We build liquid-cooled server racks for data centres, and we need the manifold that stands upright behind the trays and shares coolant among them. The same unit collects it on the return side. Plan on 2,000 a year. A rack has 44 places at 44.45 mm. 42 take a tray; the eighth and thirty-sixth from the top stay closed for now, but must be usable later. Each tray has a floating UQD04 blind-mate plug, slides home on rails and is held in by its own levers. Trays get swapped with the loop running.

Coolant is water with 25% propylene glycol, 17 to 65 °C, 120 l/min per manifold at up to 6.9 bar. It mustn't burst at three times that pressure or corrode inside. Keep the flow under 2 m/s in the manifold and its feed lines. It's fed near the top from two pipes with 2 in ISO 2852 clamp ferrules, up to 1.7 m behind it. One person must be able to shut a rack off by hand, with under 100 N, and to fill, bleed and drain it. Our service hose has a UQD04 socket, and our flushing rig has two ISO 11926 size 16 studs for the bottom end.

The bay is 2.3 m high and 200 mm wide. Dry mass has to stay under 35 kg so two people can lift it. The tray frame in front has two 9 mm locating holes, 29 mm below and 1,985 mm above the lowest tray port. The rear rail bolts on afterwards, at whatever depth suits you. It has two 9 mm holes, 580 and 1,070 mm above that port, and M6 clearance holes every rack unit, level with the ports. Tools are fine for swapping the manifold itself.

**Design reasoning**

**What the trays do to the manifold**

Flow comes first. 42 trays share 120 l/min, so each takes 2.9 l/min. The load that shapes the structure is less obvious: every coupled tray pushes the manifold backwards. Pressure on an 11.15 mm bore gives 98 mm² × 0.69 MPa = 67 N. My socket spring adds 37 N when open, and I allow 25 N for the one in the tray's plug. That is about 129 N a tray, or 5.4 kN for all 42.

The rear rail must take this. Held only at two points 1,778 mm apart, a 60 mm deep tube would bow by 5wL⁴/384EI, about 7 mm, and the middle trays would lose most of their 10.4 mm valve stroke. So I use five pads, ten rack units apart. An inner pad then carries about ten trays, 1.3 kN, and the sag between pads is a few hundredths of a millimetre.

**The tube**

A round pipe carries pressure better for its weight, but 59 fittings are welded to this one, and each would need a saddle cut. I choose rectangular 316 stainless tube, 60 x 35 mm, with the sockets on a narrow side and the feeds on a broad side. Its 53 x 28 mm bore is 1,484 mm². Each socket reaches into it and blocks about 206 mm². Below the feeds the flow serves 40 sockets, 114 l/min, so the worst speed is 1.49 m/s. A 50 x 30 tube with the same wall would run at 2.4 m/s.

The wall is 3.5 mm. At 20.7 bar the corner moment is p(a³+b³)/12(a+b) = 415 N·mm per mm, with a = 56.5 and b = 31.5. That bends the wall to 203 MPa, and direct pull brings it to about 220 MPa. This is around yield, but well under a strength of some 500 MPa. A 2 mm wall would see about 690 MPa.

Such a wall can't hold a 9/16-18 port, whose stud is 12 mm long. A 12 mm wall round the same bore could, but that tube alone would weigh 41 kg. So I weld in turned seats. Their spigots locate them in drilled holes, and the ports are faced and tapped after welding and straightening, so that weld distortion doesn't end up in the pitch.

**A socket that never opens to the air**

The tray's plug floats, so the socket can be rigid, and the tray's levers save it a latch. A fixed central stem has a 7.14 mm head. A spring holds a sliding sleeve against the back of that head, where it seals on the head and in the body. The plug's nose seals in the front O-ring 0.6 mm before it touches the sleeve, so the joint is tight before either valve opens. The sleeve can travel 11.2 mm against the 10.4 mm needed.

Nearly half of the 30 mm spring sits inside the stud, which runs on into the tube. The socket therefore stands only 42 mm off the tube. Coolant passes six 2.5 mm holes and then the gap between the 3.4 mm stem and the sleeve's 6.6 mm lip, which is 25 mm².

At 84,000 sockets a year, bodies, barrels and sleeves are turned from bar. Stems are cold headed, finish turned and riveted into the body. The two closed places get the same seat with a screwed plug, so a socket can replace it later.

**Getting two feeds out of a 200 mm bay**

A feed neck ends 72 mm from the tube's far side. A straight hose tail on it, with 126 mm of barbs, would reach 198 mm before the hose even began to bend. So each feed turns backwards in a forged elbow.

The elbow must point the right way when tight, which a shouldered thread can't promise. A union does it: a nipple with an O-ring, drawn onto the neck by a captive M48 x 2 nut. The O-ring stands out beyond the nut, so it enters before the thread catches. The feeds sit two rack units apart, because the 65 mm nuts would collide at one. Even so there are only about 14 mm between their corners.

The hoses are bought reinforced EPDM, 38 x 48 mm, rated at 10 bar. Each end goes over seven barbs, under an ear clamp and a crimped band.

For shut-off, a gate valve needs many turns and doesn't show its state at a glance. A ball valve takes a quarter turn. The ball has a 30 mm bore, 1.4 m/s at 60 l/min, and runs between two PTFE seats backed by O-rings. The spindle goes in from inside and has a collar, so pressure can't blow it out. The valve ends in the 2 in ferrule.

**Air in, air out, draining**

There are four bleed screws, one at each end of the tube and one on each valve. Two and a half turns lift the O-ring out of its 5 mm bore, and the liquid leaves through an M5 port in the screw's head. There the screw's thread meets a 1.5 mm pin, pressed across the port beside the screw's neck. Without this stop, a screw turned out too far under pressure would fly out with a jet of hot coolant, pushed by up to 35 N. The pin makes each port 3.5 mm taller, and on the valves that comes out of the bay's width. A 3 mm hole in the ball joins its bore to the bleed port when open and to the hose when shut, so a shut hose can still be bled. A UQD04 plug at the bottom rear takes the service hose. It sits below the lowest pad, so the rail can end above it. Two size 16 bosses, plugged in use, take the flushing rig.

**Making and assembling it**

The tube is sawn from stock and all its holes are drilled from one datum. End plates and valve levers are laser cut, and the other welded fittings are turned. After TIG welding under argon, the tube is pressed straight and its ports and pads are faced and tapped. The bore is brushed and washed before the end plates close it. The top plate already carries its bleed seat, welded in and tapped. Then it is passivated and leak tested, with no rubber fitted yet.

Sockets are built on the bench: body, O-rings, spring, sleeve, stem, barrel. They are screwed in together with the blanks, drain plug, boss plugs and bleed screws. Each bleed screw then gets its pin. Elbows are brazed before any O-ring or hose comes near. Hose, valve and elbow are crimped as one set, and the union nut puts it on the neck. Last come a test at 1.5 times working pressure, a flush and drying.

**Check against the brief**

- Places: met. 42 sockets and two blanks at 44.45 mm, with UQD04 faces and 0.8 mm of spare stroke. Whether that covers the depth tolerances and the give of the buyer's rail has to be worked out. Swapping under pressure is to be tested for drips. Coolant may flow either way, so the same unit can collect.
- Flow speed: met in the tube, 1.49 m/s at worst, and in the feeds, 1.4 m/s. In a socket it is 1.9 m/s past the sleeve's lip and may exceed 2 m/s round the stem's head, inside the tray's plug, so that is to be tested. Both hang on how evenly the trays share, and the second also on that plug's bore, to be settled first.
- Burst at 20.7 bar: the tube's plain wall holds on paper. The drilled walls, welds, crimps and valves are to be tested.
- Corrosion and temperature: wetted parts are stainless steel, EPDM and PTFE, all suited to 65 °C glycol, plus nickel braze in the elbows and thread-locking adhesive. A long soak, with these two included, is to be tested.
- Bay: met, 2,086 mm high of 2,300 and 179 mm wide of 200, or 181 mm with a valve's bleed screw backed out.
- Reach: met. The ferrules lie 1,937 mm behind the tube with the hoses straight, against 1,700 mm, which leaves some length for a curve.
- Mass: about 29 kg by estimate, to be weighed. There are no handles, so two people grip the bare tube.
- Shut-off force: to be tested. Pressure on the ball gives about 570 N × 0.1 × 24 mm = 1.4 N·m, or 17 N at the hand. The seats' preload and the pressure behind the supply-side seat add to that.
- Locating and fixing: 8 mm pins for the 9 mm holes and M6 pads on the rail's pitch. The pins aren't machined after welding, so weld shrinkage has to be checked against their 0.5 mm of clearance.
- Filling, bleeding and draining: provided for, to be tested. The top bleed port sits in the end plate itself, level with its inner face. In the tube's side, 15 mm lower, it would leave about 19 ml of air. This makes the manifold slightly taller, in a bay that has the height to spare. The valves' bleed ports point sideways in an upright rack, so the flow must sweep out the last air.

Some trade-offs remain. The pin that holds a bleed screw in is thin, and a spanner forced against it could shear it. Half sunk in the port's wall, it would shear lengthwise, over some 6 mm². That holds about 2.5 kN, which the thread reaches at roughly 2 N·m, while tightening takes 3 N·m. A stronger stop is needed before release, and what torque it stands is to be tested. Changing a socket means draining the tube. The valves stay with the manifold, so once a ferrule is parted, the supply pipe needs its own shut-off. Whether it has one must be asked of the buyer.

design.py (build123d, millimetres) builds the pieces and their assembly, and ends with product, the parts list, where each made piece names the folder of its shop programs. Part 1 of 2:

FILE: design.py
"""Liquid cooling rack manifold: 42 blind-mate sockets on a stainless tube, fed by two hoses with shut-off valves."""
from collections import namedtuple
from math import cos, radians, sin, tan

from build123d import *


# Tube and the places on it
WIDTH, HEIGHT, LENGTH, CORNER = 60, 35, 2068, 3
WALL, PLATE = 3.5, 5
PITCH, PLACES, BLANKS, FIRST_PORT = 44.45, 44, (8, 36), 56
PORT_Y = [FIRST_PORT + i * PITCH for i in range(PLACES)]
BOSS_Y = [FIRST_PORT + PITCH / 2, FIRST_PORT + 2.5 * PITCH]
NECK_Y = [LENGTH - y for y in reversed(BOSS_Y)]
FRONT_PIN_Y, REAR_PIN_Y = [27, LENGTH - 27], [636, 1126]
BLEED_X, BLEED_Y, DRAIN_Y = 16, 20, 21
PAD_Y = [LENGTH / 2 + 10 * PITCH * i for i in range(-2, 3)]

# Straight-thread ports and their studs, sealed by an O-ring on the stud's neck
Port = namedtuple("Port", "thread pitch mouth depth taper neck neck_length stud ring")
SAE06 = Port(14.29, 1.411, 15.7, 2.5, 12, 12.2, 3.15, 12, (11.9, 1.98))  # ISO 11926, 9/16-18 UNF, tightened to 12 N m
SAE16 = Port(33.34, 2.117, 35.5, 3.3, 15, 30.2, 4.5, 15, (29.7, 2.95))  # ISO 11926, 1 5/16-12 UN
CHAMBER = Port(50, 1.5, 51.4, 2.8, 10, 47.7, 3.15, 10, (47, 2))  # M50 x 1.5

SEAT_D, SEAT_H = 24, 2
BOSS_D, BOSS_H = 49.5, 17
PIN_D, PIN_L, PIN_FOOT, PIN_FOOT_H = 8, 22, 19, 3
BLEED_D, BLEED_H = 17.5, 10.5
SEAT_SPIGOT, SEAT_DEPTH, BOSS_SPIGOT, BLEED_SPIGOT, BLEED_DEPTH = 18, 10, 40, 12, 5
PAD_D, PAD_H, PAD_THREAD, PAD_PITCH, PAD_TAP = 14, 9, 6, 1, 7.5  # screwed to the rack's rail, they bear the 5 kN of all trays together

# Plugs
PLUG_HEAD, PLUG_KEY = 4, 17
PLUG_KEY_DEPTH, PLUG_PILOT_DEPTH = 10, 12
BLANK_CAP_D, BLANK_CAP_L = 21.5, 11
BLANK_NOSE, BLANK_CAP_THREAD = 7, 7.8

# Bleed screw and its port; depths count from the port's face. The O-ring on the screw's tip shuts the port's bore.
SCREW_AF, SCREW_HEAD = 12, 4
VENT_THREAD, VENT_PITCH, VENT_TAP, VENT_FLOOR, VENT_BORE = 8, 1, 10.5, 12, 5  # M8 x 1, with PTFE paste, tightened to 3 N m
VENT_TIP, VENT_RELIEF, VENT_GROOVE, VENT_RING_Z, VENT_TURNS = 15, (6.4, 5), (3.5, 1.3), -13.7, 2.5
BLEED_PIN_D, BLEED_PIN_L, BLEED_PIN_Y, BLEED_PIN_Z = 1.5, 12, 4.05, 1.75  # pressed across the port beside the screw's neck, it stops the thread after these turns
VENT_HOLE, VENT_CROSS, VENT_CROSS_D = 2, 11.3, 1.5
OUTLET_THREAD, OUTLET_PITCH, OUTLET_TAP, OUTLET_DRILL = 5, 0.8, 4, 5.3  # an M5 port in the head takes the nipple of a drain tube
CAP_LIFT = 4.5  # the dust cap sits on the bleed screw's head, clear of the weld

# O-rings, bore and cord; all are fitted with silicone grease
BORE_RING, HEAD_RING, UNION_RING, SPINDLE_SEAL, SEAT_RING, VENT_RING = (11, 1.5), (4.5, 1.5), (34, 2), (7.5, 1.5), (35, 2), (3.5, 1)
RING_GROOVE_W, RING_LEAD, RING_LEAD_L = 2, 0.8, 0.7  # a lead-in widens a bore so much, over this length

# Faces of the UQD04 coupling standard
NOSE_D, NOSE_BORE, SOCKET_BORE, HEAD_D, MOUTH_D = 11.07, 7.24, 11.15, 7.14, 15.7
COLLAR_D, GROOVE_D, ENGAGEMENT, STROKE = 15.4, 11.4, 29.4, 10.4

# Blind-mate socket; z runs outward from the face of its port seat. The plug's nose pushes the sleeve back off the fixed stem.
# As in UQDB04 sets, it is rigid and has no latch: the tray's plug floats, and the tray's levers hold the depth.
SOCKET_L, BASE_AF, BASE_H, BARREL_D = 40, 22, 11, 24
NOSE_THREAD, NOSE_PITCH, NOSE_THREAD_END, NOSE_PILOT, NOSE_END = 18, 1, 19, 16.5, 26.5
BARREL_THREAD_END, BARREL_LIP, BARREL_STEP = 21, 12.9, NOSE_END + 0.3
SOCKET_END = -19  # the stud runs on into the tube to house the spring
VALVE_FACE = SOCKET_L - ENGAGEMENT + STROKE
HEAD_L, HEAD_GROOVE, BORE_GROOVE = 4, 4.6, 13.7  # the sliding rings are squeezed 12%
SLEEVE_L, SLEEVE_LIP, SLEEVE_POCKET, SLEEVE_TRAVEL = 8.4, 6.6, 9.3, 11.2
SLEEVE_LEAD, SLEEVE_MOUTH = (0.35, 1), (0.3, 0.8)  # 20 degree lead-ins for the O-rings outside and inside: depth and length
STEM_D, STEM_FOOT, RIVET_D, RIVET_H = 3.4, 2.5, 3.8, 1  # the stem's foot is riveted into a reamed hole
Spring = namedtuple("Spring", "d wire coils free")
SLEEVE_SPRING, POPPET_SPRING, SPRING_L = Spring(9, 1, 13, 47.5), Spring(8.6, 0.9, 15, 50.5), 30  # 23 and 17 N shut, 37 and 26 N open
SPRING_TOP = VALVE_FACE - HEAD_L - 1
SPRING_FOOT = SPRING_TOP - SPRING_L
SPRING_BORE, WEB_D, WEB_TOP = 9.6, 7.6, SPRING_FOOT - 1
WEB_HOLES, WEB_HOLE_D, WEB_CIRCLE = 6, 2.5, 6.6
SLEEVE_RING_Z = VALVE_FACE - 3.4  # seals the shut sleeve
NOSE_RING_Z = VALVE_FACE + 1.3  # seals the plug's nose before it touches either valve, and until both have shut again

# Drain plug, on the same z
DRAIN_AF, DRAIN_HEX = 18, 6
DRAIN_TIP = DRAIN_HEX + ENGAGEMENT
DRAIN_END, DRAIN_BORE, DRAIN_LEAD, POPPET_D, POPPET_TAIL, POPPET_BORE = -24, 9, (7.8, 0.8), 8.8, 6.4, 4.8
RETAINER_THREAD, RETAINER_PITCH, RETAINER_TAP, RETAINER_HEAD, RETAINER_KEY = 10, 1, 12, (12, 1.5), 5
POPPET_TRAVEL, POPPET_WEB, POPPET_WINDOW = SLEEVE_TRAVEL, 3.6, 6

# Feed: neck, union and elbow
FEED_BORE, NIPPLE_D, FEED_SOCKET, FEED_SOCKET_L = 32, 38, 38.1, 12
NECK_SHOULDER = 20
NECK_H, UNION_THREAD, UNION_PITCH, UNION_RELIEF = 37, 48, 2, 4.15  # M48 x 2, fitted with anti-seize paste
NIPPLE_NOSE, NIPPLE_FLANGE, NIPPLE_FLANGE_H, NIPPLE_GROOVE, NIPPLE_RING_Z = 23, 44.5, 5, 34.9, -19  # nose and O-ring stand out of the nut, and enter before its thread
NUT_AF, NUT_HEX, NUT_COLLAR, NUT_H, NUT_REACH = 65, 20, 61, 31, 16
ELBOW_AF, ELBOW_LEG, ELBOW_ROUND, ELBOW_CROTCH = 62, 46, 16, 6
ELBOW_OVERRUN = 10
HOSE_Z = 135
NECK_TOP = HEIGHT + NECK_H
NIPPLE_TOP = HOSE_Z - ELBOW_LEG + FEED_SOCKET_L - NECK_TOP

# Hoses
HOSE_D, HOSE_L = 48, 1780
HOSE_BORE, BARB_LAND, BARB_D, BARB_PITCH, BARB_CREST, BARB_RAMP, BARB_NOSE = 38, 39, 40.6, 6, 0.5, 2.5, 8
HOSE_X = WIDTH / 2 + ELBOW_LEG
HOSE_END = HOSE_X + HOSE_L
CLAMP_W, CLAMP_T, CLAMP_BORE, CLAMP_AT, EAR_W, EAR_H = 9, 0.7, HOSE_D - 0.8, (37, 9), 11, 9
BAND_W, BAND_AT = 24, (103, 76)
BAND_T, BAND_BORE = 1.2, HOSE_D - 1  # crimped, it squeezes the hose's wall by a quarter

# Hose-end ball valve; z runs along the flow from the middle of the ball, the spindle stands on -y
TAIL_L, TAIL_AF, TAIL_HEX, TAIL_HUB, TAIL_HUB_L, TAIL_D, TAIL_SEAM = 78, 55, 16, 51, 34, 44, 55
TAIL_COLLAR, TAIL_COLLAR_L, CHAMBER_D, CHAMBER_L = TAIL_AF - 0.4, 3, 55.6, 12  # wide enough for the thread that the ball passes through
BLOCK_D, BLOCK_SIDE, BLOCK_PAD, BLOCK_BACK, BLOCK_FRONT, VENT_BOSS, VENT_TOP = 74, 28, 34, -25, 20, 16, 39.5  # wide enough for the ball and its seats
FLANGE_D, FLANGE_Z, FLANGE_RIM, FLANGE_NECK, FLANGE_BORE = 64, 38, 2.85, 50.8, 47.5  # ISO 2852 clamp ferrule, 2 in
GASKET_CIRCLE, GASKET_BEAD, GASKET_DEPTH = 56.5, 3, 1.4
BALL_D, BALL_BORE, BALL_L, BALL_SLOT, BALL_SLOT_FLOOR = 48, 30, 36.8, 5.2, 20.2  # 1.4 m/s at 60 l/min
BALL_VENT, CAVITY_D, CAVITY_CONE = 3, 48.4, 7
BALL_SEAT_D, BALL_SEAT_FRONT, BALL_SEAT_BACK, BALL_SEAT_BITE = 40, 15, 22, 0.04
CONTACT = radians(42.5)  # where the seats touch the ball: shut, they overlap its bore by 8 degrees
POCKET_FLOOR, SEAT_RING_ROOM = 22.1, 1.5  # an O-ring behind each seat seals it and presses it on the ball
SPINDLE_D, SPINDLE_GROOVE, SPINDLE_RING, TONGUE, TONGUE_L, SPINDLE_FLATS = 10, 7.6, 30, 5, 3.8, 7
THRUST_COLLAR, THRUST_Z, THRUST_D, THRUST_T, THRUST_RECESS = 13.5, 25.8, 14, 1, 14.4  # put in from inside, the spindle can't blow out
LEVER_T, LEVER_L, LEVER_W, HUB_W, HUB_H, HUB_CORE = 4, 88, 16, 36, 44, 10
STOP_D, STOP_L, STOP_R, STOP_DEPTH, PRESS = 6, 10, 14, 6, 0.02
LEVER_SEAT, RECESS_DEPTH = BLOCK_PAD + 0.4, BLOCK_PAD - THRUST_Z - THRUST_T
SPINDLE_FOOT, SPINDLE_TOP = BALL_SLOT_FLOOR + 0.3, LEVER_SEAT + LEVER_T - 0.4
LEVER_SCREW, LEVER_SCREW_L, LEVER_TAP, LEVER_DRILL = 4, 6, 6.5, 8.5
WASHER_D, WASHER_BORE, WASHER_T = 12, 4.3, 1  # ISO 7093
TAIL_FACE = BLOCK_BACK - TAIL_L
VALVE_X = HOSE_END - TAIL_FACE


# Outlines of the turned pieces: (diameter, z), with z rising
def stud(port, end=None):
    """A threaded stud with its O-ring neck, under a shoulder at z = 0; a plain tail may run on to z = end."""
    lead, neck = 0.7 * port.pitch, -port.neck_length
    tail = land(port.thread - 2 * lead, end, -port.stud, 0.2, 0) if end else [(port.thread - 2 * lead, -port.stud)]
    return tail + [(port.thread, lead - port.stud), (port.thread, neck), (port.neck, neck), (port.neck, 0)]


def tapped(port, face, length):
    """The port for such a stud: thread, then the cone that takes the O-ring."""
    throat = port.mouth - 2 * port.depth * tan(radians(port.taper))
    return [(port.thread, face - length), (port.thread, face - port.depth - (throat - port.thread) / 2), (throat, face - port.depth), (port.mouth, face)]


def vent_port(face, length):
    """The port for a bleed screw: the sealing bore with its lead-in, then the thread."""
    core, floor = VENT_THREAD - VENT_PITCH, face - VENT_FLOOR
    return [(VENT_BORE, face - length), (VENT_BORE, floor - RING_LEAD_L), (VENT_BORE + RING_LEAD, floor), (core, floor), (core, face - VENT_TAP),
            (VENT_THREAD, face - VENT_TAP), (VENT_THREAD, face)]


def hexagon(flats, low, high):
    """The 30 degree chamfers on both ends of a hexagon."""
    face, corners = flats - 0.4, flats / cos(radians(30)) + 0.2
    rise = (corners - face) / 2 * tan(radians(30))
    return [(face, low), (corners, low + rise), (corners, high - rise), (face, high)]


def land(d, low, high, below=0.3, above=0.3):
    """A diameter with a chamfer at each end; a negative chamfer opens a bore."""
    return list(dict.fromkeys([(d - 2 * below, low), (d, low + abs(below)), (d, high - abs(above)), (d - 2 * above, high)]))


def groove(d, root, middle, width=RING_GROOVE_W):
    return [(d, middle - width / 2), (root, middle - width / 2), (root, middle + width / 2), (d, middle + width / 2)]


def flipped(outline, about=0):
    return [(d, about - z) for d, z in reversed(outline)]


def valve_head(face):
    """The flat-faced head of stem and poppet, with its O-ring groove."""
    return [(HEAD_D, face - HEAD_L), *groove(HEAD_D, HEAD_GROOVE, face - HEAD_L / 2), (HEAD_D, face - 0.2), (HEAD_D - 0.4, face)]


def barb(clamp, band):
    """A hose tail with two barbs under the clamp, four under the crimped band and one at its nose."""
    *crests, last = [clamp + BARB_PITCH * (i - 0.5) for i in range(2)] + [band + BARB_PITCH * (i - 1.5) for i in range(5)]
    barbs = [point for z in crests for point in ((BARB_LAND, z), (BARB_D, z), (BARB_D, z + BARB_CREST), (BARB_LAND, z + BARB_CREST + BARB_RAMP))]
    return [(BARB_LAND, 0), *barbs, (BARB_LAND, last), (BARB_D, last), (HOSE_BORE - 1.5, last + BARB_NOSE)]


ELBOW_BARB, VALVE_BARB = (barb(*places) for places in zip(CLAMP_AT, BAND_AT))
ELBOW_BARB_L, VALVE_BARB_L = ELBOW_BARB[-1][1], VALVE_BARB[-1][1]

SEAT_OUT = land(SEAT_SPIGOT - 0.1, -SEAT_DEPTH, 0, 0.5, 0) + land(SEAT_D, 0, SEAT_H, 0, 0)
SEAT_IN = tapped(SAE06, SEAT_H, SEAT_H + SEAT_DEPTH)
BOSS_OUT = land(BOSS_SPIGOT - 0.1, -WALL, 0, 0.5, 0) + land(BOSS_D, 0, BOSS_H, 0)
BOSS_IN = tapped(SAE16, BOSS_H, BOSS_H + WALL)
BLEED_OUT = land(BLEED_SPIGOT - 0.1, -BLEED_DEPTH, 0, 0.5, 0) + land(BLEED_D, 0, BLEED_H, 0, 1)
BLEED_IN = vent_port(BLEED_H, BLEED_H + BLEED_DEPTH)
PIN_OUT = land(PIN_FOOT, 0, PIN_FOOT_H, 0, 0.5) + [(PIN_D, PIN_FOOT_H), (PIN_D, PIN_L - 3), (PIN_D - 3, PIN_L)]
PAD_OUT = land(PAD_D, 0, PAD_H, 0, 0)
PAD_IN = land(PAD_THREAD - PAD_PITCH, 0, PAD_H - PAD_TAP, 0, 0) + land(PAD_THREAD, PAD_H - PAD_TAP, PAD_H, 0, 0)

FEED_PLUG_OUT = stud(SAE16) + land(BOSS_D, 0, PLUG_HEAD, 0.3, 1)
FEED_PLUG_IN = [(PLUG_KEY, PLUG_HEAD - PLUG_PILOT_DEPTH), (PLUG_KEY, PLUG_HEAD)]
TIP_D, SCREW_END = VENT_BORE - 0.1, VENT_PITCH - VENT_TAP
SCREW_OUT = (land(TIP_D, -VENT_TIP, 0.2 - VENT_TIP, 0.2, 0) + groove(TIP_D, VENT_GROOVE[0], VENT_RING_Z, VENT_GROOVE[1]) + [(TIP_D, SCREW_END)]
             + land(VENT_THREAD, SCREW_END, -VENT_RELIEF[1], 0.7, 0) + land(VENT_RELIEF[0], -VENT_RELIEF[1], 0, 0, 0) + hexagon(SCREW_AF, 0, SCREW_HEAD))
SCREW_IN = (land(VENT_HOLE, -VENT_CROSS - VENT_HOLE / 2, SCREW_HEAD - OUTLET_DRILL, 0, 0) + land(OUTLET_THREAD - OUTLET_PITCH, SCREW_HEAD - OUTLET_DRILL, SCREW_HEAD - OUTLET_TAP, 0, 0)
            + land(OUTLET_THREAD, SCREW_HEAD - OUTLET_TAP, SCREW_HEAD, 0, 0))
NOSE_RELIEF = [(NOSE_PILOT, BASE_H), (NOSE_PILOT, BASE_H + 2)]
BLANK_OUT = stud(SAE06) + hexagon(BASE_AF, 0, BASE_H) + NOSE_RELIEF + land(NOSE_THREAD, BASE_H + 2, BASE_H + BLANK_NOSE, 0, 0.7)
BLANK_CAP_OUT = land(BLANK_CAP_D, BASE_H, BASE_H + BLANK_CAP_L, 0.3, 1)
BLANK_CAP_IN = [(NOSE_THREAD, BASE_H), (NOSE_THREAD, BASE_H + BLANK_CAP_THREAD), (NOSE_THREAD - NOSE_PITCH, BASE_H + BLANK_CAP_THREAD),
                (NOSE_THREAD - NOSE_PITCH, BASE_H + BLANK_CAP_L - 1.5)]

SLEEVE_STOP = VALVE_FACE - SLEEVE_L - SLEEVE_TRAVEL
BODY_OUT = (stud(SAE06, SOCKET_END) + hexagon(BASE_AF, 0, BASE_H) + NOSE_RELIEF + land(NOSE_THREAD, BASE_H + 2, NOSE_THREAD_END, 0, 0.75)
            + land(NOSE_PILOT, NOSE_THREAD_END, NOSE_END, 0)[1:])
BODY_IN = [(STEM_FOOT, SOCKET_END), (STEM_FOOT, WEB_TOP), (WEB_D, WEB_TOP), (WEB_D, SPRING_FOOT), (SPRING_BORE, SPRING_FOOT),
           (SPRING_BORE, SLEEVE_STOP), (SOCKET_BORE, SLEEVE_STOP), *groove(SOCKET_BORE, BORE_GROOVE, SLEEVE_RING_Z),
           *groove(SOCKET_BORE, BORE_GROOVE, NOSE_RING_Z), (SOCKET_BORE, NOSE_END - 1.8), (BARREL_LIP + 0.1, NOSE_END)]
BARREL_OUT = land(BARREL_D, BASE_H, SOCKET_L - 9, 0.5, 0) + [(BARREL_D - 1, SOCKET_L - 0.6), (BARREL_D - 2.2, SOCKET_L)]
BARREL_IN = [(NOSE_THREAD, BASE_H), (NOSE_THREAD, BARREL_THREAD_END), (NOSE_THREAD - NOSE_PITCH, BARREL_THREAD_END),
             (NOSE_THREAD - NOSE_PITCH, BARREL_STEP), (BARREL_LIP, BARREL_STEP), (BARREL_LIP, BARREL_STEP + 0.5), (MOUTH_D, BARREL_STEP + 2.3),
             (MOUTH_D, SOCKET_L - 1.5), (MOUTH_D + 1.8, SOCKET_L)]
SLEEVE_BACK, SLEEVE_END = VALVE_FACE - SLEEVE_L, NOSE_D - 2 * SLEEVE_LEAD[0]
SLEEVE_OUT = [(SLEEVE_END, SLEEVE_BACK), (NOSE_D, SLEEVE_BACK + SLEEVE_LEAD[1]), (NOSE_D, VALVE_FACE - SLEEVE_LEAD[1]), (SLEEVE_END, VALVE_FACE)]
SLEEVE_IN = [(SLEEVE_POCKET, SLEEVE_BACK), (SLEEVE_POCKET, SPRING_TOP), (SLEEVE_LIP, SPRING_TOP), (SLEEVE_LIP, VALVE_FACE - HEAD_L),
             (NOSE_BORE, VALVE_FACE - HEAD_L), (NOSE_BORE, VALVE_FACE - SLEEVE_MOUTH[1]), (NOSE_BORE + 2 * SLEEVE_MOUTH[0], VALVE_FACE)]
STEM_RIVET = land(RIVET_D, SOCKET_END - RIVET_H, SOCKET_END, 0.4, 0) + [(STEM_FOOT, SOCKET_END)]
STEM_SHANK = [(STEM_FOOT, WEB_TOP), (STEM_D, WEB_TOP), (STEM_D, VALVE_FACE - HEAD_L - 1.4), (SLEEVE_LIP - 0.6, VALVE_FACE - HEAD_L)]

DRAIN_OUT = stud(SAE06, DRAIN_END) + hexagon(DRAIN_AF, 0, DRAIN_HEX) + flipped(
    [(NOSE_D - 0.8, 0), (NOSE_D, 0.7), (NOSE_D, 16.1), (COLLAR_D, 19), (COLLAR_D, 21), (GROOVE_D, 21.5), (GROOVE_D, 25.7), (COLLAR_D, 26.5),
     (COLLAR_D, ENGAGEMENT)], DRAIN_TIP)
DRAIN_IN = [(RETAINER_THREAD, DRAIN_END), (RETAINER_THREAD, DRAIN_END + RETAINER_TAP), (DRAIN_BORE, DRAIN_END + RETAINER_TAP), (DRAIN_BORE, DRAIN_TIP - HEAD_L),
            (DRAIN_LEAD[0], DRAIN_TIP - HEAD_L), *land(NOSE_BORE, DRAIN_TIP - HEAD_L + DRAIN_LEAD[1], DRAIN_TIP, 0, -0.2)]
POPPET_END = SPRING_FOOT + POPPET_TRAVEL
POPPET_OUT = land(POPPET_TAIL, POPPET_END, SPRING_TOP, 0.2, 0) + land(POPPET_D, SPRING_TOP, DRAIN_TIP - HEAD_L, 0, 0) + valve_head(DRAIN_TIP)
POPPET_IN = [(POPPET_BORE, POPPET_END), (POPPET_BORE, DRAIN_TIP - HEAD_L - 1)]
RETAINER_BACK, RETAINER_NECK = DRAIN_END - RETAINER_HEAD[1], DRAIN_END + 2
RETAINER_OUT = (land(RETAINER_HEAD[0], RETAINER_BACK, DRAIN_END, 0.3, 0) + land(RETAINER_THREAD - 1.5, DRAIN_END, RETAINER_NECK, 0, 0)
                + land(RETAINER_THREAD, RETAINER_NECK, SPRING_FOOT, 0, 0.6))
RETAINER_IN = land(RETAINER_KEY, RETAINER_BACK, SPRING_FOOT, 0, 0)

NECK_OUT = (land(BOSS_SPIGOT - 0.1, -WALL, 0, 0.5, 0) + land(BOSS_D, 0, NECK_SHOULDER, 0) + [(UNION_THREAD - 3, NECK_SHOULDER), (UNION_THREAD - 3, NECK_SHOULDER + UNION_RELIEF)]
            + land(UNION_THREAD, NECK_SHOULDER + UNION_RELIEF, NECK_H, 0, 1.4))
NECK_IN = [(FEED_BORE, -WALL), (FEED_BORE, NECK_H - NIPPLE_NOSE - 0.5), (FEED_SOCKET, NECK_H - NIPPLE_NOSE - 0.5), (FEED_SOCKET, NECK_H - 1.7), (FEED_SOCKET + 1.2, NECK_H)]

NIPPLE_OUT = ([(NIPPLE_D - 1, -NIPPLE_NOSE), (NIPPLE_D, 0.5 - NIPPLE_NOSE), *groove(NIPPLE_D, NIPPLE_GROOVE, NIPPLE_RING_Z, 2.65), (NIPPLE_D, 0)]
              + land(NIPPLE_FLANGE, 0, NIPPLE_FLANGE_H) + land(NIPPLE_D, NIPPLE_FLANGE_H, NIPPLE_TOP, 0, 0.5))
NUT_TOP = NUT_H - NUT_REACH
NUT_OUT = hexagon(NUT_AF, -NUT_REACH, NUT_HEX - NUT_REACH) + land(NUT_COLLAR, NUT_HEX - NUT_REACH, NUT_TOP, 0, 1.5)
NUT_IN = [(UNION_THREAD, -NUT_REACH), (UNION_THREAD, NIPPLE_FLANGE_H - UNION_RELIEF), (UNION_THREAD + 0.5, NIPPLE_FLANGE_H - UNION_RELIEF),
          (UNION_THREAD + 0.5, NIPPLE_FLANGE_H), *land(FEED_SOCKET + 0.4, NIPPLE_FLANGE_H, NUT_TOP, -0.5, 0)]
ELBOW_TAIL_OUT = land(NIPPLE_D, -FEED_SOCKET_L, 0, 0.5, 0) + ELBOW_BARB
ELBOW_IN = [(FEED_SOCKET, -ELBOW_LEG), (FEED_SOCKET, FEED_SOCKET_L - ELBOW_LEG), (FEED_BORE, FEED_SOCKET_L - ELBOW_LEG), (FEED_BORE, ELBOW_OVERRUN)]

TAIL_FRONT, TAIL_TIP = BLOCK_BACK + CHAMBER.stud, TAIL_FACE - VALVE_BARB_L
VALVE_TAIL_OUT = (flipped(VALVE_BARB, TAIL_FACE) + hexagon(TAIL_AF, TAIL_FACE, TAIL_FACE + TAIL_HEX) + land(TAIL_HUB, TAIL_FACE + TAIL_HEX, TAIL_FACE + TAIL_HUB_L, 0, 2)
                  + [(TAIL_D, TAIL_FACE + TAIL_HUB_L), *groove(TAIL_D, TAIL_D - 2, TAIL_FACE + TAIL_SEAM), (TAIL_D, BLOCK_BACK - TAIL_COLLAR_L)]
                  + land(TAIL_COLLAR, BLOCK_BACK - TAIL_COLLAR_L, BLOCK_BACK, 0.5, 0) + flipped(stud(CHAMBER), BLOCK_BACK))
VALVE_TAIL_IN = [(BALL_BORE + 4, TAIL_TIP), (BALL_BORE, TAIL_TIP + BARB_NOSE), (BALL_BORE, -POCKET_FLOOR), (BALL_SEAT_D, -POCKET_FLOOR), (BALL_SEAT_D, TAIL_FRONT)]
FLANGE_BACK = FLANGE_Z - FLANGE_RIM - (FLANGE_D - FLANGE_NECK) / 2 * tan(radians(20))
VALVE_BODY_OUT = (land(CHAMBER_D, BLOCK_BACK, BLOCK_BACK + CHAMBER_L, 0.3, 0) + land(BLOCK_D, BLOCK_BACK + CHAMBER_L, BLOCK_FRONT, 0.5, 0)
                  + land(FLANGE_NECK, BLOCK_FRONT, FLANGE_BACK, 0, 0) + land(FLANGE_D, FLANGE_Z - FLANGE_RIM, FLANGE_Z, 0))
VALVE_BODY_IN = flipped(tapped(CHAMBER, 0, CHAMBER.stud - 1), BLOCK_BACK) + [
    (CHAMBER.thread + 0.4, TAIL_FRONT - 1), (CHAMBER.thread + 0.4, TAIL_FRONT + CHAMBER.neck_length - 1), (CAVITY_D, TAIL_FRONT + CHAMBER.neck_length - 1), (CAVITY_D, CAVITY_CONE),
    (BALL_SEAT_D, -TAIL_FRONT), (BALL_SEAT_D, POCKET_FLOOR), (BALL_BORE, POCKET_FLOOR), (BALL_BORE, POCKET_FLOOR + 2), (FLANGE_BORE, FLANGE_Z - 2), (FLANGE_BORE, FLANGE_Z)]
SEAT_CONE, SEAT_REBATE = BALL_D / 2 - BALL_SEAT_BITE, POCKET_FLOOR - SEAT_RING_ROOM
BALL_SEAT_OUT = land(BALL_SEAT_D - 0.2, BALL_SEAT_FRONT, SEAT_REBATE, 0, 0) + land(SEAT_RING[0], SEAT_REBATE, BALL_SEAT_BACK, 0, 0.2)
BALL_SEAT_IN = [(2 * (SEAT_CONE - BALL_SEAT_FRONT * cos(CONTACT)) / sin(CONTACT), BALL_SEAT_FRONT),
                (BALL_BORE, (SEAT_CONE - BALL_BORE / 2 * sin(CONTACT)) / cos(CONTACT)), (BALL_BORE, BALL_SEAT_BACK)]
SPINDLE_BORE = (land(THRUST_RECESS, BLOCK_PAD / 2, BLOCK_PAD - RECESS_DEPTH, 0, 0)
                + [(SPINDLE_D + RING_LEAD, BLOCK_PAD - RECESS_DEPTH), (SPINDLE_D, BLOCK_PAD - RECESS_DEPTH + RING_LEAD_L), (SPINDLE_D, BLOCK_PAD)])
SHAFT_D = SPINDLE_D - 0.06
SPINDLE_OUT = (land(THRUST_COLLAR, SPINDLE_FOOT, THRUST_Z, 0.3, 0) + [(SHAFT_D, THRUST_Z), *groove(SHAFT_D, SPINDLE_GROOVE, SPINDLE_RING)]
               + land(SHAFT_D, LEVER_SEAT, SPINDLE_TOP, 0))
SPINDLE_IN = [(LEVER_SCREW - 0.7, SPINDLE_TOP - LEVER_DRILL), (LEVER_SCREW - 0.7, SPINDLE_TOP - LEVER_TAP), (LEVER_SCREW, SPINDLE_TOP - LEVER_TAP), (LEVER_SCREW, SPINDLE_TOP)]

# Planes on the tube's faces, with z outward
FRONT = [Plane((0, y, HEIGHT / 2), (0, 0, 1), (-1, 0, 0)) for y in PORT_Y]
DRAIN = Plane((WIDTH, DRAIN_Y, HEIGHT / 2), (0, 0, 1), (1, 0, 0))
PINS = [Plane((0, y, HEIGHT / 2), z_dir=(-1, 0, 0)) for y in FRONT_PIN_Y] + [Plane((WIDTH, y, HEIGHT / 2), z_dir=(1, 0, 0)) for y in REAR_PIN_Y]
BOSSES, NECKS = ([Plane((WIDTH / 2, y, HEIGHT)) for y in row] for row in (BOSS_Y, NECK_Y))
PADS = [Plane((WIDTH, y, HEIGHT / 2), z_dir=(1, 0, 0)) for y in PAD_Y]
BLEEDS = [Plane((BLEED_X, BLEED_Y, HEIGHT)), Plane((WIDTH / 2, LENGTH, HEIGHT / 2), (1, 0, 0), (0, 1, 0))]  # the second stands on the top plate
TUBE_HOLES = [(FRONT + [DRAIN], SEAT_SPIGOT), (BOSSES + NECKS, BOSS_SPIGOT), (BLEEDS[:1], BLEED_SPIGOT)]


def section(outline):
    """The half section between an outline and the z axis."""
    with BuildSketch(Plane.XZ) as half:
        Polygon((0, outline[-1][1]), (0, outline[0][1]), *dict.fromkeys((d / 2, z) for d, z in outline), align=None)
    return half.sketch


def turned(outside, bore=None, flats=None):
    """A turned piece; with flats, it is turned from hexagon bar."""
    with BuildPart() as piece:
        revolve(section(outside), Axis.Z)
        if flats:
            with BuildSketch():
                RegularPolygon(flats / 2, 6, major_radius=False)
            extrude(amount=300, both=True, mode=Mode.INTERSECT)
        if bore:
            revolve(section(bore), Axis.Z, mode=Mode.SUBTRACT)
    return piece.part


def make_tube():
    with BuildPart() as tube:
        with BuildSketch(Plane((WIDTH / 2, PLATE, HEIGHT / 2), (-1, 0, 0), (0, 1, 0))):
            RectangleRounded(WIDTH, HEIGHT, CORNER)
            Rectangle(WIDTH - 2 * WALL, HEIGHT - 2 * WALL, mode=Mode.SUBTRACT)
        extrude(amount=LENGTH - 2 * PLATE)
        for planes, d in TUBE_HOLES:
            with Locations(*planes):
                Hole(d / 2, WALL + 1)
    return tube.part


def make_end_plate():
    with BuildPart() as plate:
        with BuildSketch():
            RectangleRounded(WIDTH, HEIGHT, CORNER)
        extrude(amount=PLATE)
    return plate.part


def make_top_plate():
    """An end plate with a hole for the top bleed seat."""
    with BuildPart() as plate:
        add(make_end_plate())
        Hole(BLEED_SPIGOT / 2)
    return plate.part


def make_port_seat():
    return turned(SEAT_OUT, SEAT_IN)


def make_boss():
    return turned(BOSS_OUT, BOSS_IN)


def make_bleed_seat():
    with BuildPart() as seat:
        add(turned(BLEED_OUT, BLEED_IN))
        with Locations(Plane.YZ.shift_origin((0, BLEED_PIN_Y, BLEED_H - BLEED_PIN_Z))):
            Hole((BLEED_PIN_D - PRESS) / 2)
    return seat.part


def make_guide_pin():
    return turned(PIN_OUT)


def make_mounting_pad():
    return turned(PAD_OUT, PAD_IN)


def make_feed_neck():
    return turned(NECK_OUT, NECK_IN)


def make_boss_plug():
    with BuildPart() as plug:
        add(turned(FEED_PLUG_OUT, FEED_PLUG_IN))
        with BuildSketch(Plane.XY.offset(PLUG_HEAD)):
            RegularPolygon(PLUG_KEY / 2 + 0.05, 6, major_radius=False)
        extrude(amount=-PLUG_KEY_DEPTH, mode=Mode.SUBTRACT)
    return plug.part


def make_bleed_screw():
    """Backed out, it lifts its O-ring from the bore and vents through a cross hole and the port in its head."""
    with BuildPart() as screw:
        add(turned(SCREW_OUT, SCREW_IN, SCREW_AF))
        with Locations(Plane.XZ.shift_origin((0, 0, -VENT_CROSS))):
            Hole(VENT_CROSS_D / 2)
    return screw.part


def make_blank_plug():
    return turned(BLANK_OUT, flats=BASE_AF)


def make_blank_cap():
    return turned(BLANK_CAP_OUT, BLANK_CAP_IN)


def make_socket_body():
    with BuildPart() as body:
        add(turned(BODY_OUT, BODY_IN, BASE_AF))
        with BuildSketch(Plane.XY.offset(SOCKET_END)):  # coolant holes round the stem
            with PolarLocations(WEB_CIRCLE / 2, WEB_HOLES):
                Circle(WEB_HOLE_D / 2)
        extrude(amount=-SOCKET_END, mode=Mode.SUBTRACT)
    return body.part


def make_socket_barrel():
    return turned(BARREL_OUT, BARREL_IN)


def make_valve_sleeve():
    return turned(SLEEVE_OUT, SLEEVE_IN)


def make_valve_stem():
    return turned(STEM_RIVET + STEM_SHANK + valve_head(VALVE_FACE))


def make_ring(d, bore, length):
    with BuildPart() as ring:
        with BuildSketch():
            Circle(d / 2)
            Circle(bore / 2, mode=Mode.SUBTRACT)
        extrude(amount=length)
    return ring.part


def make_valve_spring():
    return make_ring(SLEEVE_SPRING.d, SLEEVE_SPRING.d - 2 * SLEEVE_SPRING.wire, SPRING_L)


def make_poppet_spring():
    return make_ring(POPPET_SPRING.d, POPPET_SPRING.d - 2 * POPPET_SPRING.wire, SPRING_L)


def make_drain_plug():
    return turned(DRAIN_OUT, DRAIN_IN, DRAIN_AF)


def make_poppet():
    with BuildPart() as poppet:
        add(turned(POPPET_OUT, POPPET_IN))
        with Locations((0, 0, DRAIN_TIP - HEAD_L - POPPET_WINDOW / 2)):  # two flats open the bore
            with GridLocations(0, POPPET_WEB + POPPET_D, 1, 2):
                Box(POPPET_D, POPPET_D, POPPET_WINDOW, mode=Mode.SUBTRACT)
    return poppet.part


def make_spring_retainer():
    with BuildPart() as retainer:
        add(turned(RETAINER_OUT, RETAINER_IN))
        with BuildSketch(Plane.XY.offset(RETAINER_BACK)):  # the key's hexagon is also the coolant's way
            RegularPolygon(RETAINER_KEY / 2 + 0.05, 6, major_radius=False)
        extrude(amount=SPRING_FOOT - RETAINER_BACK, mode=Mode.SUBTRACT)
    return retainer.part


def make_union_nipple():
    return turned(NIPPLE_OUT, land(FEED_BORE, -NIPPLE_NOSE, NIPPLE_TOP, 0, 0))


def make_union_nut():
    return turned(NUT_OUT, NUT_IN, NUT_AF)

def make_elbow_forging(stock=0):
    """Two hexagon legs, down and along +x, mitred and rounded; stock lengthens both."""
    mitre = Plane((0, 0, 0), z_dir=(1, 0, 1))
    face, corners = ELBOW_AF - 3, ELBOW_AF + 12
    cone = [(face - stock, -ELBOW_LEG - stock), (face, -ELBOW_LEG)]
    with BuildPart() as elbow:
        add(turned(cone + [(corners, (corners - face) / 2 * tan(radians(30)) - ELBOW_LEG), (corners, ELBOW_LEG)], flats=ELBOW_AF))
        split(bisect_by=mitre, keep=Keep.BOTTOM)
        mirror(about=mitre)
        joint = [edge for edge in elbow.edges() if all(abs(v.X + v.Z) < 1e-6 for v in edge.vertices()) and abs(edge.center().Y) < ELBOW_AF / 3]
        fillet([edge for edge in joint if edge.center().Z > 0], ELBOW_ROUND)
        fillet([edge for edge in joint if edge.center().Z < 0], ELBOW_CROTCH)
    return elbow.part


def make_elbow():
    with BuildPart() as elbow:
        add(make_elbow_forging())
        revolve(section(ELBOW_IN), Axis.Z, mode=Mode.SUBTRACT)
        revolve(section(ELBOW_IN).rotate(Axis.Y, -90), Axis.X, mode=Mode.SUBTRACT)
    return elbow.part


def make_elbow_tail():
    return turned(ELBOW_TAIL_OUT, land(FEED_BORE, -FEED_SOCKET_L, ELBOW_BARB_L, 0, 0))


def make_valve_tail():
    return turned(VALVE_TAIL_OUT, VALVE_TAIL_IN, TAIL_AF)

def make_valve_body():
    with BuildPart() as body:
        add(turned(VALVE_BODY_OUT, VALVE_BODY_IN))
        with BuildSketch(Plane.XY.offset(BLOCK_BACK)):  # four flats; the high one takes the spindle
            Circle(BLOCK_D)
            with Locations((-BLOCK_SIDE, -BLOCK_PAD)):
                Rectangle(2 * BLOCK_SIDE, BLOCK_PAD + BLOCK_SIDE, align=Align.MIN, mode=Mode.SUBTRACT)
        extrude(amount=BLOCK_FRONT - BLOCK_BACK, mode=Mode.SUBTRACT)
        with BuildSketch(Plane.YZ.offset(-VENT_TOP)):  # boss for the bleed screw
            Circle(VENT_BOSS / 2)
        extrude(amount=VENT_TOP - BLOCK_SIDE)
        revolve(section(vent_port(VENT_TOP, VENT_TOP / 2)).rotate(Axis.Y, -90), Axis.X, mode=Mode.SUBTRACT)
        with Locations((BLEED_PIN_Z - VENT_TOP, BLEED_PIN_Y, 0)):
            Hole((BLEED_PIN_D - PRESS) / 2)
        with Locations((0, 0, FLANGE_Z + GASKET_BEAD / 2 - GASKET_DEPTH)):
            Torus(GASKET_CIRCLE / 2, GASKET_BEAD / 2, mode=Mode.SUBTRACT)
        revolve(section(SPINDLE_BORE).rotate(Axis.X, 90), Axis.Y, mode=Mode.SUBTRACT)
        with Locations(Plane.XZ.offset(BLOCK_PAD) * Pos(0, STOP_R)):
            CounterBoreHole(STOP_D / 2 - 0.1, (STOP_D - PRESS) / 2, STOP_DEPTH + 1, STOP_DEPTH + 1.6)
    return body.part


def make_ball():
    with BuildPart() as ball:
        Sphere(BALL_D / 2)
        Box(BALL_D, BALL_D, BALL_L, mode=Mode.INTERSECT)
        Hole(BALL_BORE / 2)
        with Locations((0, -BALL_SLOT_FLOOR, 0)):
            Box(BALL_D, BALL_D, BALL_SLOT, align=(Align.CENTER, Align.MAX, Align.CENTER), mode=Mode.SUBTRACT)
        with BuildSketch(Plane.YZ):  # open, this hole faces the bleed screw; shut, it faces the hose: so the hose can be bled either way
            Circle(BALL_VENT / 2)
        extrude(amount=-BALL_D, mode=Mode.SUBTRACT)
    return ball.part


def make_ball_seat():
    return turned(BALL_SEAT_OUT, BALL_SEAT_IN)


def make_spindle():
    with BuildPart() as spindle:
        add(turned(SPINDLE_OUT, SPINDLE_IN))
        for flats, z, length in (TONGUE, SPINDLE_FOOT, TONGUE_L), (SPINDLE_FLATS, LEVER_SEAT, LEVER_T):
            with BuildSketch(Plane.XY.offset(z)):
                with GridLocations(0, flats + SPINDLE_D, 1, 2):
                    Rectangle(THRUST_COLLAR + 1, SPINDLE_D)
            extrude(amount=length, mode=Mode.SUBTRACT)
    return spindle.part


def make_lever():
    """The arm lies along -y; the two edges of the hub's notch meet the stop pin."""
    with BuildPart() as lever:
        with BuildSketch():
            RectangleRounded(HUB_H, HUB_W, 3)
            with Locations((-STOP_D / 2, -STOP_D / 2)):
                Rectangle(HUB_H, HUB_H, align=Align.MIN, mode=Mode.SUBTRACT)
            Circle(HUB_CORE)
            with Locations((0, -LEVER_L / 2)):
                RectangleRounded(LEVER_W, LEVER_L, 4)
            with BuildSketch(mode=Mode.SUBTRACT):
                Circle(SPINDLE_D / 2 + 0.1)
                Rectangle(HUB_W, SPINDLE_FLATS + 0.25, mode=Mode.INTERSECT)
        extrude(amount=LEVER_T)
    return lever.part


def make_o_ring(bore, cord):
    with BuildPart() as ring:
        Torus((bore + cord) / 2, cord / 2)
    return ring.part


def make_hose_clamp():
    """A stepless ear clamp, pinched shut, with its ear on -x."""
    with BuildPart() as clamp:
        with BuildSketch():
            with Locations((-HOSE_D / 2, 0)):
                RectangleRounded(EAR_H, EAR_W, 1.5)
                RectangleRounded(EAR_H - 2 * CLAMP_T, EAR_W - 2 * CLAMP_T, 0.8, mode=Mode.SUBTRACT)
            Circle(CLAMP_BORE / 2 + CLAMP_T)
            Circle(CLAMP_BORE / 2, mode=Mode.SUBTRACT)
        extrude(amount=CLAMP_W / 2, both=True)
    return clamp.part


def make_hose():
    return make_ring(HOSE_D, HOSE_BORE, HOSE_L)


def make_hose_band():
    return make_ring(BAND_BORE + 2 * BAND_T, BAND_BORE, BAND_W)


def make_thrust_washer():
    return make_ring(THRUST_D, SPINDLE_D, THRUST_T)


def make_lever_washer():
    return make_ring(WASHER_D, WASHER_BORE, WASHER_T)


def make_dust_cap():
    with BuildPart() as cap:
        Cylinder(BLEED_D / 2 + 1.5, BLEED_H + SCREW_HEAD + 3 - CAP_LIFT, align=(Align.CENTER, Align.CENTER, Align.MIN))
        fillet(cap.edges().sort_by(Axis.Z)[-1], 3)
        Hole(BLEED_D / 2 - 0.25, BLEED_H + SCREW_HEAD - CAP_LIFT)
    return cap.part


def make_dowel(d, length):
    return turned(land(d, 0, length, d / 10, d / 10))


def make_lever_screw():
    with BuildPart() as screw:
        add(turned(land(LEVER_SCREW, -LEVER_SCREW_L, 0, 0.4, 0) + [(7.6, 0), (7.6, 0.4), (6.2, 1.5), (3.8, 2.2)]))
        with BuildSketch(Plane.XY.offset(2.2)):
            RegularPolygon(1.25, 6, major_radius=False)
        extrude(amount=-1.3, mode=Mode.SUBTRACT)
    return screw.part


def lifted(places, z):
    return [place * Pos(0, 0, z) for place in places]


def ring_in(port, places):
    return lifted(places, -port.ring[1] / 2 - 0.1)


if __name__ == "__main__":
    seats, bosses, necks, bleeds = ([plane.location for plane in row] for row in (FRONT + [DRAIN], BOSSES, NECKS, BLEEDS))
    ports = lifted(seats, SEAT_H)
    sockets = [ports[i] for i in range(PLACES) if i not in BLANKS]
    blanks, drain = [ports[i] for i in BLANKS], ports[-1]
    unions = lifted(necks, NECK_H)
    hoses = [Location((HOSE_X, y, HOSE_Z), (0, 90, 0)) for y in NECK_Y]
    hose_ends = [place * Pos(0, 0, HOSE_L) * Rot(0, 180, 0) for place in hoses]
    valves = lifted(hoses, VALVE_X - HOSE_X)
    spindles = [place * Rot(90, 0, 0) for place in valves]
    vents = lifted(bleeds, BLEED_H) + lifted([place * Rot(0, -90, 0) for place in valves], VENT_TOP)
    ball_seats = valves + [place * Rot(0, 180, 0) for place in valves]

    def copies(piece, places):
        return [place * piece for place in places]

    assembly = Compound(children=[
        Location() * make_tube(),  # Tube-1
        Location((WIDTH / 2, PLATE, HEIGHT / 2), (90, 0, 0)) * make_end_plate(),  # End plate-1
        Location((WIDTH / 2, LENGTH, HEIGHT / 2), (90, 0, 0)) * make_top_plate(),  # Top plate-1
        *copies(make_port_seat(), seats),  # Port seat
        *copies(make_boss(), bosses),  # Boss
        *copies(make_feed_neck(), necks),  # Feed neck
        *copies(make_bleed_seat(), bleeds),  # Bleed seat
        *copies(make_guide_pin(), [plane.location for plane in PINS]),  # Guide pin
        *copies(make_mounting_pad(), [plane.location for plane in PADS]),  # Mounting pad
        *copies(make_socket_body(), sockets),  # Socket body
        *copies(make_socket_barrel(), sockets),  # Socket barrel
        *copies(make_valve_sleeve(), sockets),  # Valve sleeve
        *copies(make_valve_stem(), sockets),  # Valve stem
        *copies(make_valve_spring(), lifted(sockets, SPRING_FOOT)),  # Valve spring
        *copies(make_o_ring(*BORE_RING), lifted(sockets, SLEEVE_RING_Z) + lifted(sockets, NOSE_RING_Z)),  # Bore O-ring
        *copies(make_o_ring(*HEAD_RING), lifted(sockets, VALVE_FACE - HEAD_L / 2) + lifted([drain], DRAIN_TIP - HEAD_L / 2)),  # Head O-ring
        *copies(make_o_ring(*SAE06.ring), ring_in(SAE06, sockets + [drain] + blanks)),  # Stud O-ring
        *copies(make_blank_plug(), blanks),  # Blank plug
        *copies(make_blank_cap(), blanks),  # Blank cap
        drain * make_drain_plug(),  # Drain plug-1
        drain * make_poppet(),  # Poppet-1
        drain * Pos(0, 0, SPRING_FOOT) * make_poppet_spring(),  # Poppet spring-1
        drain * make_spring_retainer(),  # Spring retainer-1
        *copies(make_boss_plug(), lifted(bosses, BOSS_H)),  # Boss plug
        *copies(make_o_ring(*SAE16.ring), ring_in(SAE16, lifted(bosses, BOSS_H))),  # Boss O-ring
        *copies(make_bleed_screw(), vents),  # Bleed screw
        *copies(make_o_ring(*VENT_RING), lifted(vents, VENT_RING_Z)),  # Bleed O-ring
        *copies(make_dowel(BLEED_PIN_D, BLEED_PIN_L), [place * Pos(-BLEED_PIN_L / 2, BLEED_PIN_Y, -BLEED_PIN_Z) * Rot(0, 90, 0) for place in vents]),  # Bleed pin
        bleeds[1] * Pos(0, 0, CAP_LIFT) * make_dust_cap(),  # Dust cap-1
        *copies(make_union_nipple(), unions),  # Union nipple
        *copies(make_o_ring(*UNION_RING), lifted(unions, NIPPLE_RING_Z)),  # Union O-ring
        *copies(make_union_nut(), unions),  # Union nut
        *copies(make_elbow(), lifted(necks, HOSE_Z - HEIGHT)),  # Elbow
        *copies(make_elbow_tail(), hoses),  # Elbow tail
        *copies(make_hose(), hoses),  # Hose
        *copies(make_hose_clamp(), lifted(hoses, CLAMP_AT[0]) + lifted(hose_ends, CLAMP_AT[1])),  # Hose clamp
        *copies(make_hose_band(), lifted(hoses, BAND_AT[0] - BAND_W / 2) + lifted(hose_ends, BAND_AT[1] - BAND_W / 2)),  # Hose band
        *copies(make_valve_tail(), valves),  # Valve tail
        *copies(make_o_ring(*CHAMBER.ring), ring_in(CHAMBER, [place * Rot(0, 180, 0) for place in lifted(valves, BLOCK_BACK)])),  # Tail O-ring
        *copies(make_valve_body(), valves),  # Valve body
        *copies(make_ball(), valves),  # Ball
        *copies(make_ball_seat(), ball_seats),  # Ball seat
        *copies(make_o_ring(*SEAT_RING), lifted(ball_seats, POCKET_FLOOR - SEAT_RING_ROOM / 2)),  # Seat O-ring
        *copies(make_spindle(), spindles),  # Spindle
        *copies(make_o_ring(*SPINDLE_SEAL), lifted(spindles, SPINDLE_RING)),  # Spindle O-ring
        *copies(make_thrust_washer(), lifted(spindles, THRUST_Z)),  # Thrust washer
        *copies(make_dowel(STOP_D, STOP_L), [place * Pos(0, STOP_R, BLOCK_PAD - STOP_DEPTH) for place in spindles]),  # Stop pin
        *copies(make_lever(), lifted(spindles, LEVER_SEAT)),  # Lever
        *copies(make_lever_washer(), lifted(spindles, LEVER_SEAT + LEVER_T)),  # Lever washer
        *copies(make_lever_screw(), lifted(spindles, LEVER_SEAT + LEVER_T + WASHER_T)),  # Lever screw
    ])

    def made(name, finish="stainless steel", material="stainless steel 316", **more):
        return {name: {"folder": name.lower().replace(" ", "_"), "material": material, "finish": finish, **more}}

    def thread(male, d, pitch, low, high):
        return {"male": male, "d": d, "pitch": pitch, "from": [0, 0, low], "to": [0, 0, high]}

    def on_stud(port):
        return thread(True, port.thread, port.pitch, -port.stud, -port.neck_length)

    def in_port(port, face, length):
        return thread(False, port.thread, port.pitch, face - length, face - port.depth)

    def o_ring(name, bore, cord):
        return {name: {"bought": f"ORING {bore}x{cord}", "material": "rubber EPDM", "finish": "black rubber"}}

    def each(name, numbers):
        return [f"{name}-{n}" for n in numbers]

    def put(names, way, travel):
        return {"put": [names] if isinstance(names, str) else names, "from": way, "travel": travel}

    X, Y, Z = (Vector(*axis) for axis in ((1, 0, 0), (0, 1, 0), (0, 0, 1)))
    SOCKETS, VENTS, BOTH, LAST = range(1, len(sockets) + 1), range(1, len(vents) + 1), (1, 2), len(sockets) + 1
    VENT_PORTS = each("Bleed seat", BOTH) + each("Valve body", BOTH)
    welded = {"End plate": 1, "Top plate": 1, "Port seat": len(seats), "Boss": 2, "Feed neck": 2, "Bleed seat": 1, "Guide pin": len(PINS), "Mounting pad": len(PADS)}
    locked = [("Socket barrel", "Socket body", SOCKETS), ("Blank cap", "Blank plug", BOTH),
              ("Spring retainer", "Drain plug", [1]), ("Valve tail", "Valve body", BOTH), ("Lever screw", "Spindle", BOTH)]
    sprung = [(f"socket {n}", f"Valve spring-{n}", sockets[n - 1], f"Valve sleeve-{n}", SLEEVE_TRAVEL, f"Valve stem-{n}", f"Socket body-{n}") for n in SOCKETS]
    sprung += [("drain", "Poppet spring-1", drain, "Poppet-1", POPPET_TRAVEL, "Drain plug-1", "Spring retainer-1")]

    def point(place, z):
        return (place * Pos(0, 0, z)).position

    def sealed(name, piece, ring, way):
        """A piece with its O-ring rolled on, built aside."""
        return {"group": name, "steps": [{"put": [piece]}, put(ring, way, 20)]}

    def socket_steps(n):
        return [sealed(f"stem {n}", f"Valve stem-{n}", f"Head O-ring-{n}", -X),
                {"group": f"socket {n}", "steps": [
                    {"put": [f"Socket body-{n}"]}, put(f"Bore O-ring-{n}", -X, 15), put(f"Bore O-ring-{n + len(sockets)}", -X, 15), put(f"Stud O-ring-{n}", X, 25),
                    put(f"Valve spring-{n}", -X, 45), put(f"Valve sleeve-{n}", -X, 20), put(f"@stem {n}", -X, 50), put(f"Socket barrel-{n}", -X, 20)]},
                put(f"@socket {n}", -X, 25)]

    def feed_steps(n):
        """Hose, valve and elbow are crimped together on the bench, and go on by the union nut."""
        return [{"group": f"elbow {n}", "steps": [
                    {"put": [f"Union nipple-{n}"]}, put(f"Union nut-{n}", Z, 50), put(f"Elbow-{n}", Z, 20), put(f"Elbow tail-{n}", X, 20)]},
                {"group": f"union {n}", "steps": [{"put": [f"@elbow {n}"]}, put(f"Union O-ring-{n}", -Z, 10)]},
                {"group": f"spindle {n}", "steps": [{"put": [f"Spindle-{n}"]}, put(f"Thrust washer-{n}", -Y, 15), put(f"Spindle O-ring-{n}", -Y, 15)]},
                sealed(f"vent {n + 2}", f"Bleed screw-{n + 2}", f"Bleed O-ring-{n + 2}", -Z),
                sealed(f"seat {n}", f"Ball seat-{n}", f"Seat O-ring-{n}", X), sealed(f"seat {n + 2}", f"Ball seat-{n + 2}", f"Seat O-ring-{n + 2}", -X),
                {"group": f"tail {n}", "steps": [{"put": [f"Valve tail-{n}"]}, put(f"Tail O-ring-{n}", X, 15), put(f"@seat {n + 2}", X, 10)]},
                {"group": f"valve {n}", "steps": [
                    {"put": [f"Valve body-{n}"]}, put(f"Stop pin-{n}", -Y, 10), put(f"@seat {n}", -X, 55),
                    {"put": [f"@spindle {n}"], "path": [16 * Y, -45 * X]},
                    {**put(f"Ball-{n}", -X, 55), "turn": {"at": valves[n - 1].position, "axis": -Y, "angle": 90}},  # it slides onto the tongue shut, and is then opened
                    put(f"@tail {n}", -X, 15), put(f"@vent {n + 2}", Z, 20), put(f"Bleed pin-{n + 2}", -X, 15),
                    put(f"Lever-{n}", -Y, 10), put(f"Lever washer-{n}", -Y, 5), put(f"Lever screw-{n}", -Y, 10)]},
                {"group": f"hose {n}", "steps": [
                    {"put": [f"Hose-{n}"]}, put(f"Hose band-{n}", -X, 130), put(f"Hose clamp-{n}", -X, 50),
                    put(f"Hose band-{n + 2}", X, 100), put(f"Hose clamp-{n + 2}", X, 20),
                    put(f"@valve {n}", X, VALVE_BARB_L + 5), put(f"@union {n}", -X, ELBOW_BARB_L + 5)]},
                put(f"@hose {n}", Z, NIPPLE_NOSE + 5)]

    product = {
        "name": "Liquid cooling rack manifold",
        "yearly": 2000,
        "part_of": "liquid-cooled server rack",

        "stands": False,
        "mounted": [*each("Mounting pad", range(1, len(PADS) + 1)), *each("Valve body", BOTH)],  # the rack's rail holds the pads; sanitary clamps hold the valves on the supply pipes
        "pieces": {
            **made("Tube"), **made("End plate"), **made("Top plate"), **made("Guide pin"),
            **made("Mounting pad", threads=[thread(False, PAD_THREAD, PAD_PITCH, PAD_H - PAD_TAP, PAD_H)]),
            **made("Port seat", threads=[in_port(SAE06, SEAT_H, SEAT_H + SEAT_DEPTH)]),
            **made("Boss", threads=[in_port(SAE16, BOSS_H, BOSS_H + WALL)]),
            **made("Bleed seat", threads=[thread(False, VENT_THREAD, VENT_PITCH, BLEED_H - VENT_TAP, BLEED_H)]),
            **made("Feed neck", threads=[thread(True, UNION_THREAD, UNION_PITCH, NECK_SHOULDER + UNION_RELIEF, NECK_H)]),
            **made("Socket body", threads=[on_stud(SAE06), thread(True, NOSE_THREAD, NOSE_PITCH, BASE_H + 2, NOSE_THREAD_END)]),
            **made("Socket barrel", "blackened steel", threads=[thread(False, NOSE_THREAD, NOSE_PITCH, BASE_H, BARREL_THREAD_END)]),
            **made("Valve sleeve"),
            **made("Valve stem", set=True),
            **made("Valve spring", material="stainless steel 304"), **made("Poppet spring", material="stainless steel 304"),
            **made("Blank plug", threads=[on_stud(SAE06), thread(True, NOSE_THREAD, NOSE_PITCH, BASE_H + 2, BASE_H + BLANK_NOSE)]),
            **made("Blank cap", "blackened steel", threads=[thread(False, NOSE_THREAD, NOSE_PITCH, BASE_H, BASE_H + BLANK_CAP_THREAD)]),
            **made("Drain plug", threads=[on_stud(SAE06), thread(False, RETAINER_THREAD, RETAINER_PITCH, DRAIN_END, DRAIN_END + RETAINER_TAP)]),
            **made("Poppet"), **made("Spring retainer", threads=[thread(True, RETAINER_THREAD, RETAINER_PITCH, RETAINER_NECK, SPRING_FOOT)]),
            **made("Boss plug", threads=[on_stud(SAE16)]),

            **made("Bleed screw", threads=[thread(True, VENT_THREAD, VENT_PITCH, SCREW_END, -VENT_RELIEF[1]),
                                           thread(False, OUTLET_THREAD, OUTLET_PITCH, SCREW_HEAD - OUTLET_TAP, SCREW_HEAD)]),
            **made("Union nipple"), **made("Elbow"), **made("Elbow tail"),
            **made("Union nut", threads=[thread(False, UNION_THREAD, UNION_PITCH, -NUT_REACH, NIPPLE_FLANGE_H - UNION_RELIEF)]),
            **made("Valve tail", threads=[thread(True, CHAMBER.thread, CHAMBER.pitch, BLOCK_BACK + CHAMBER.neck_length, TAIL_FRONT)]),
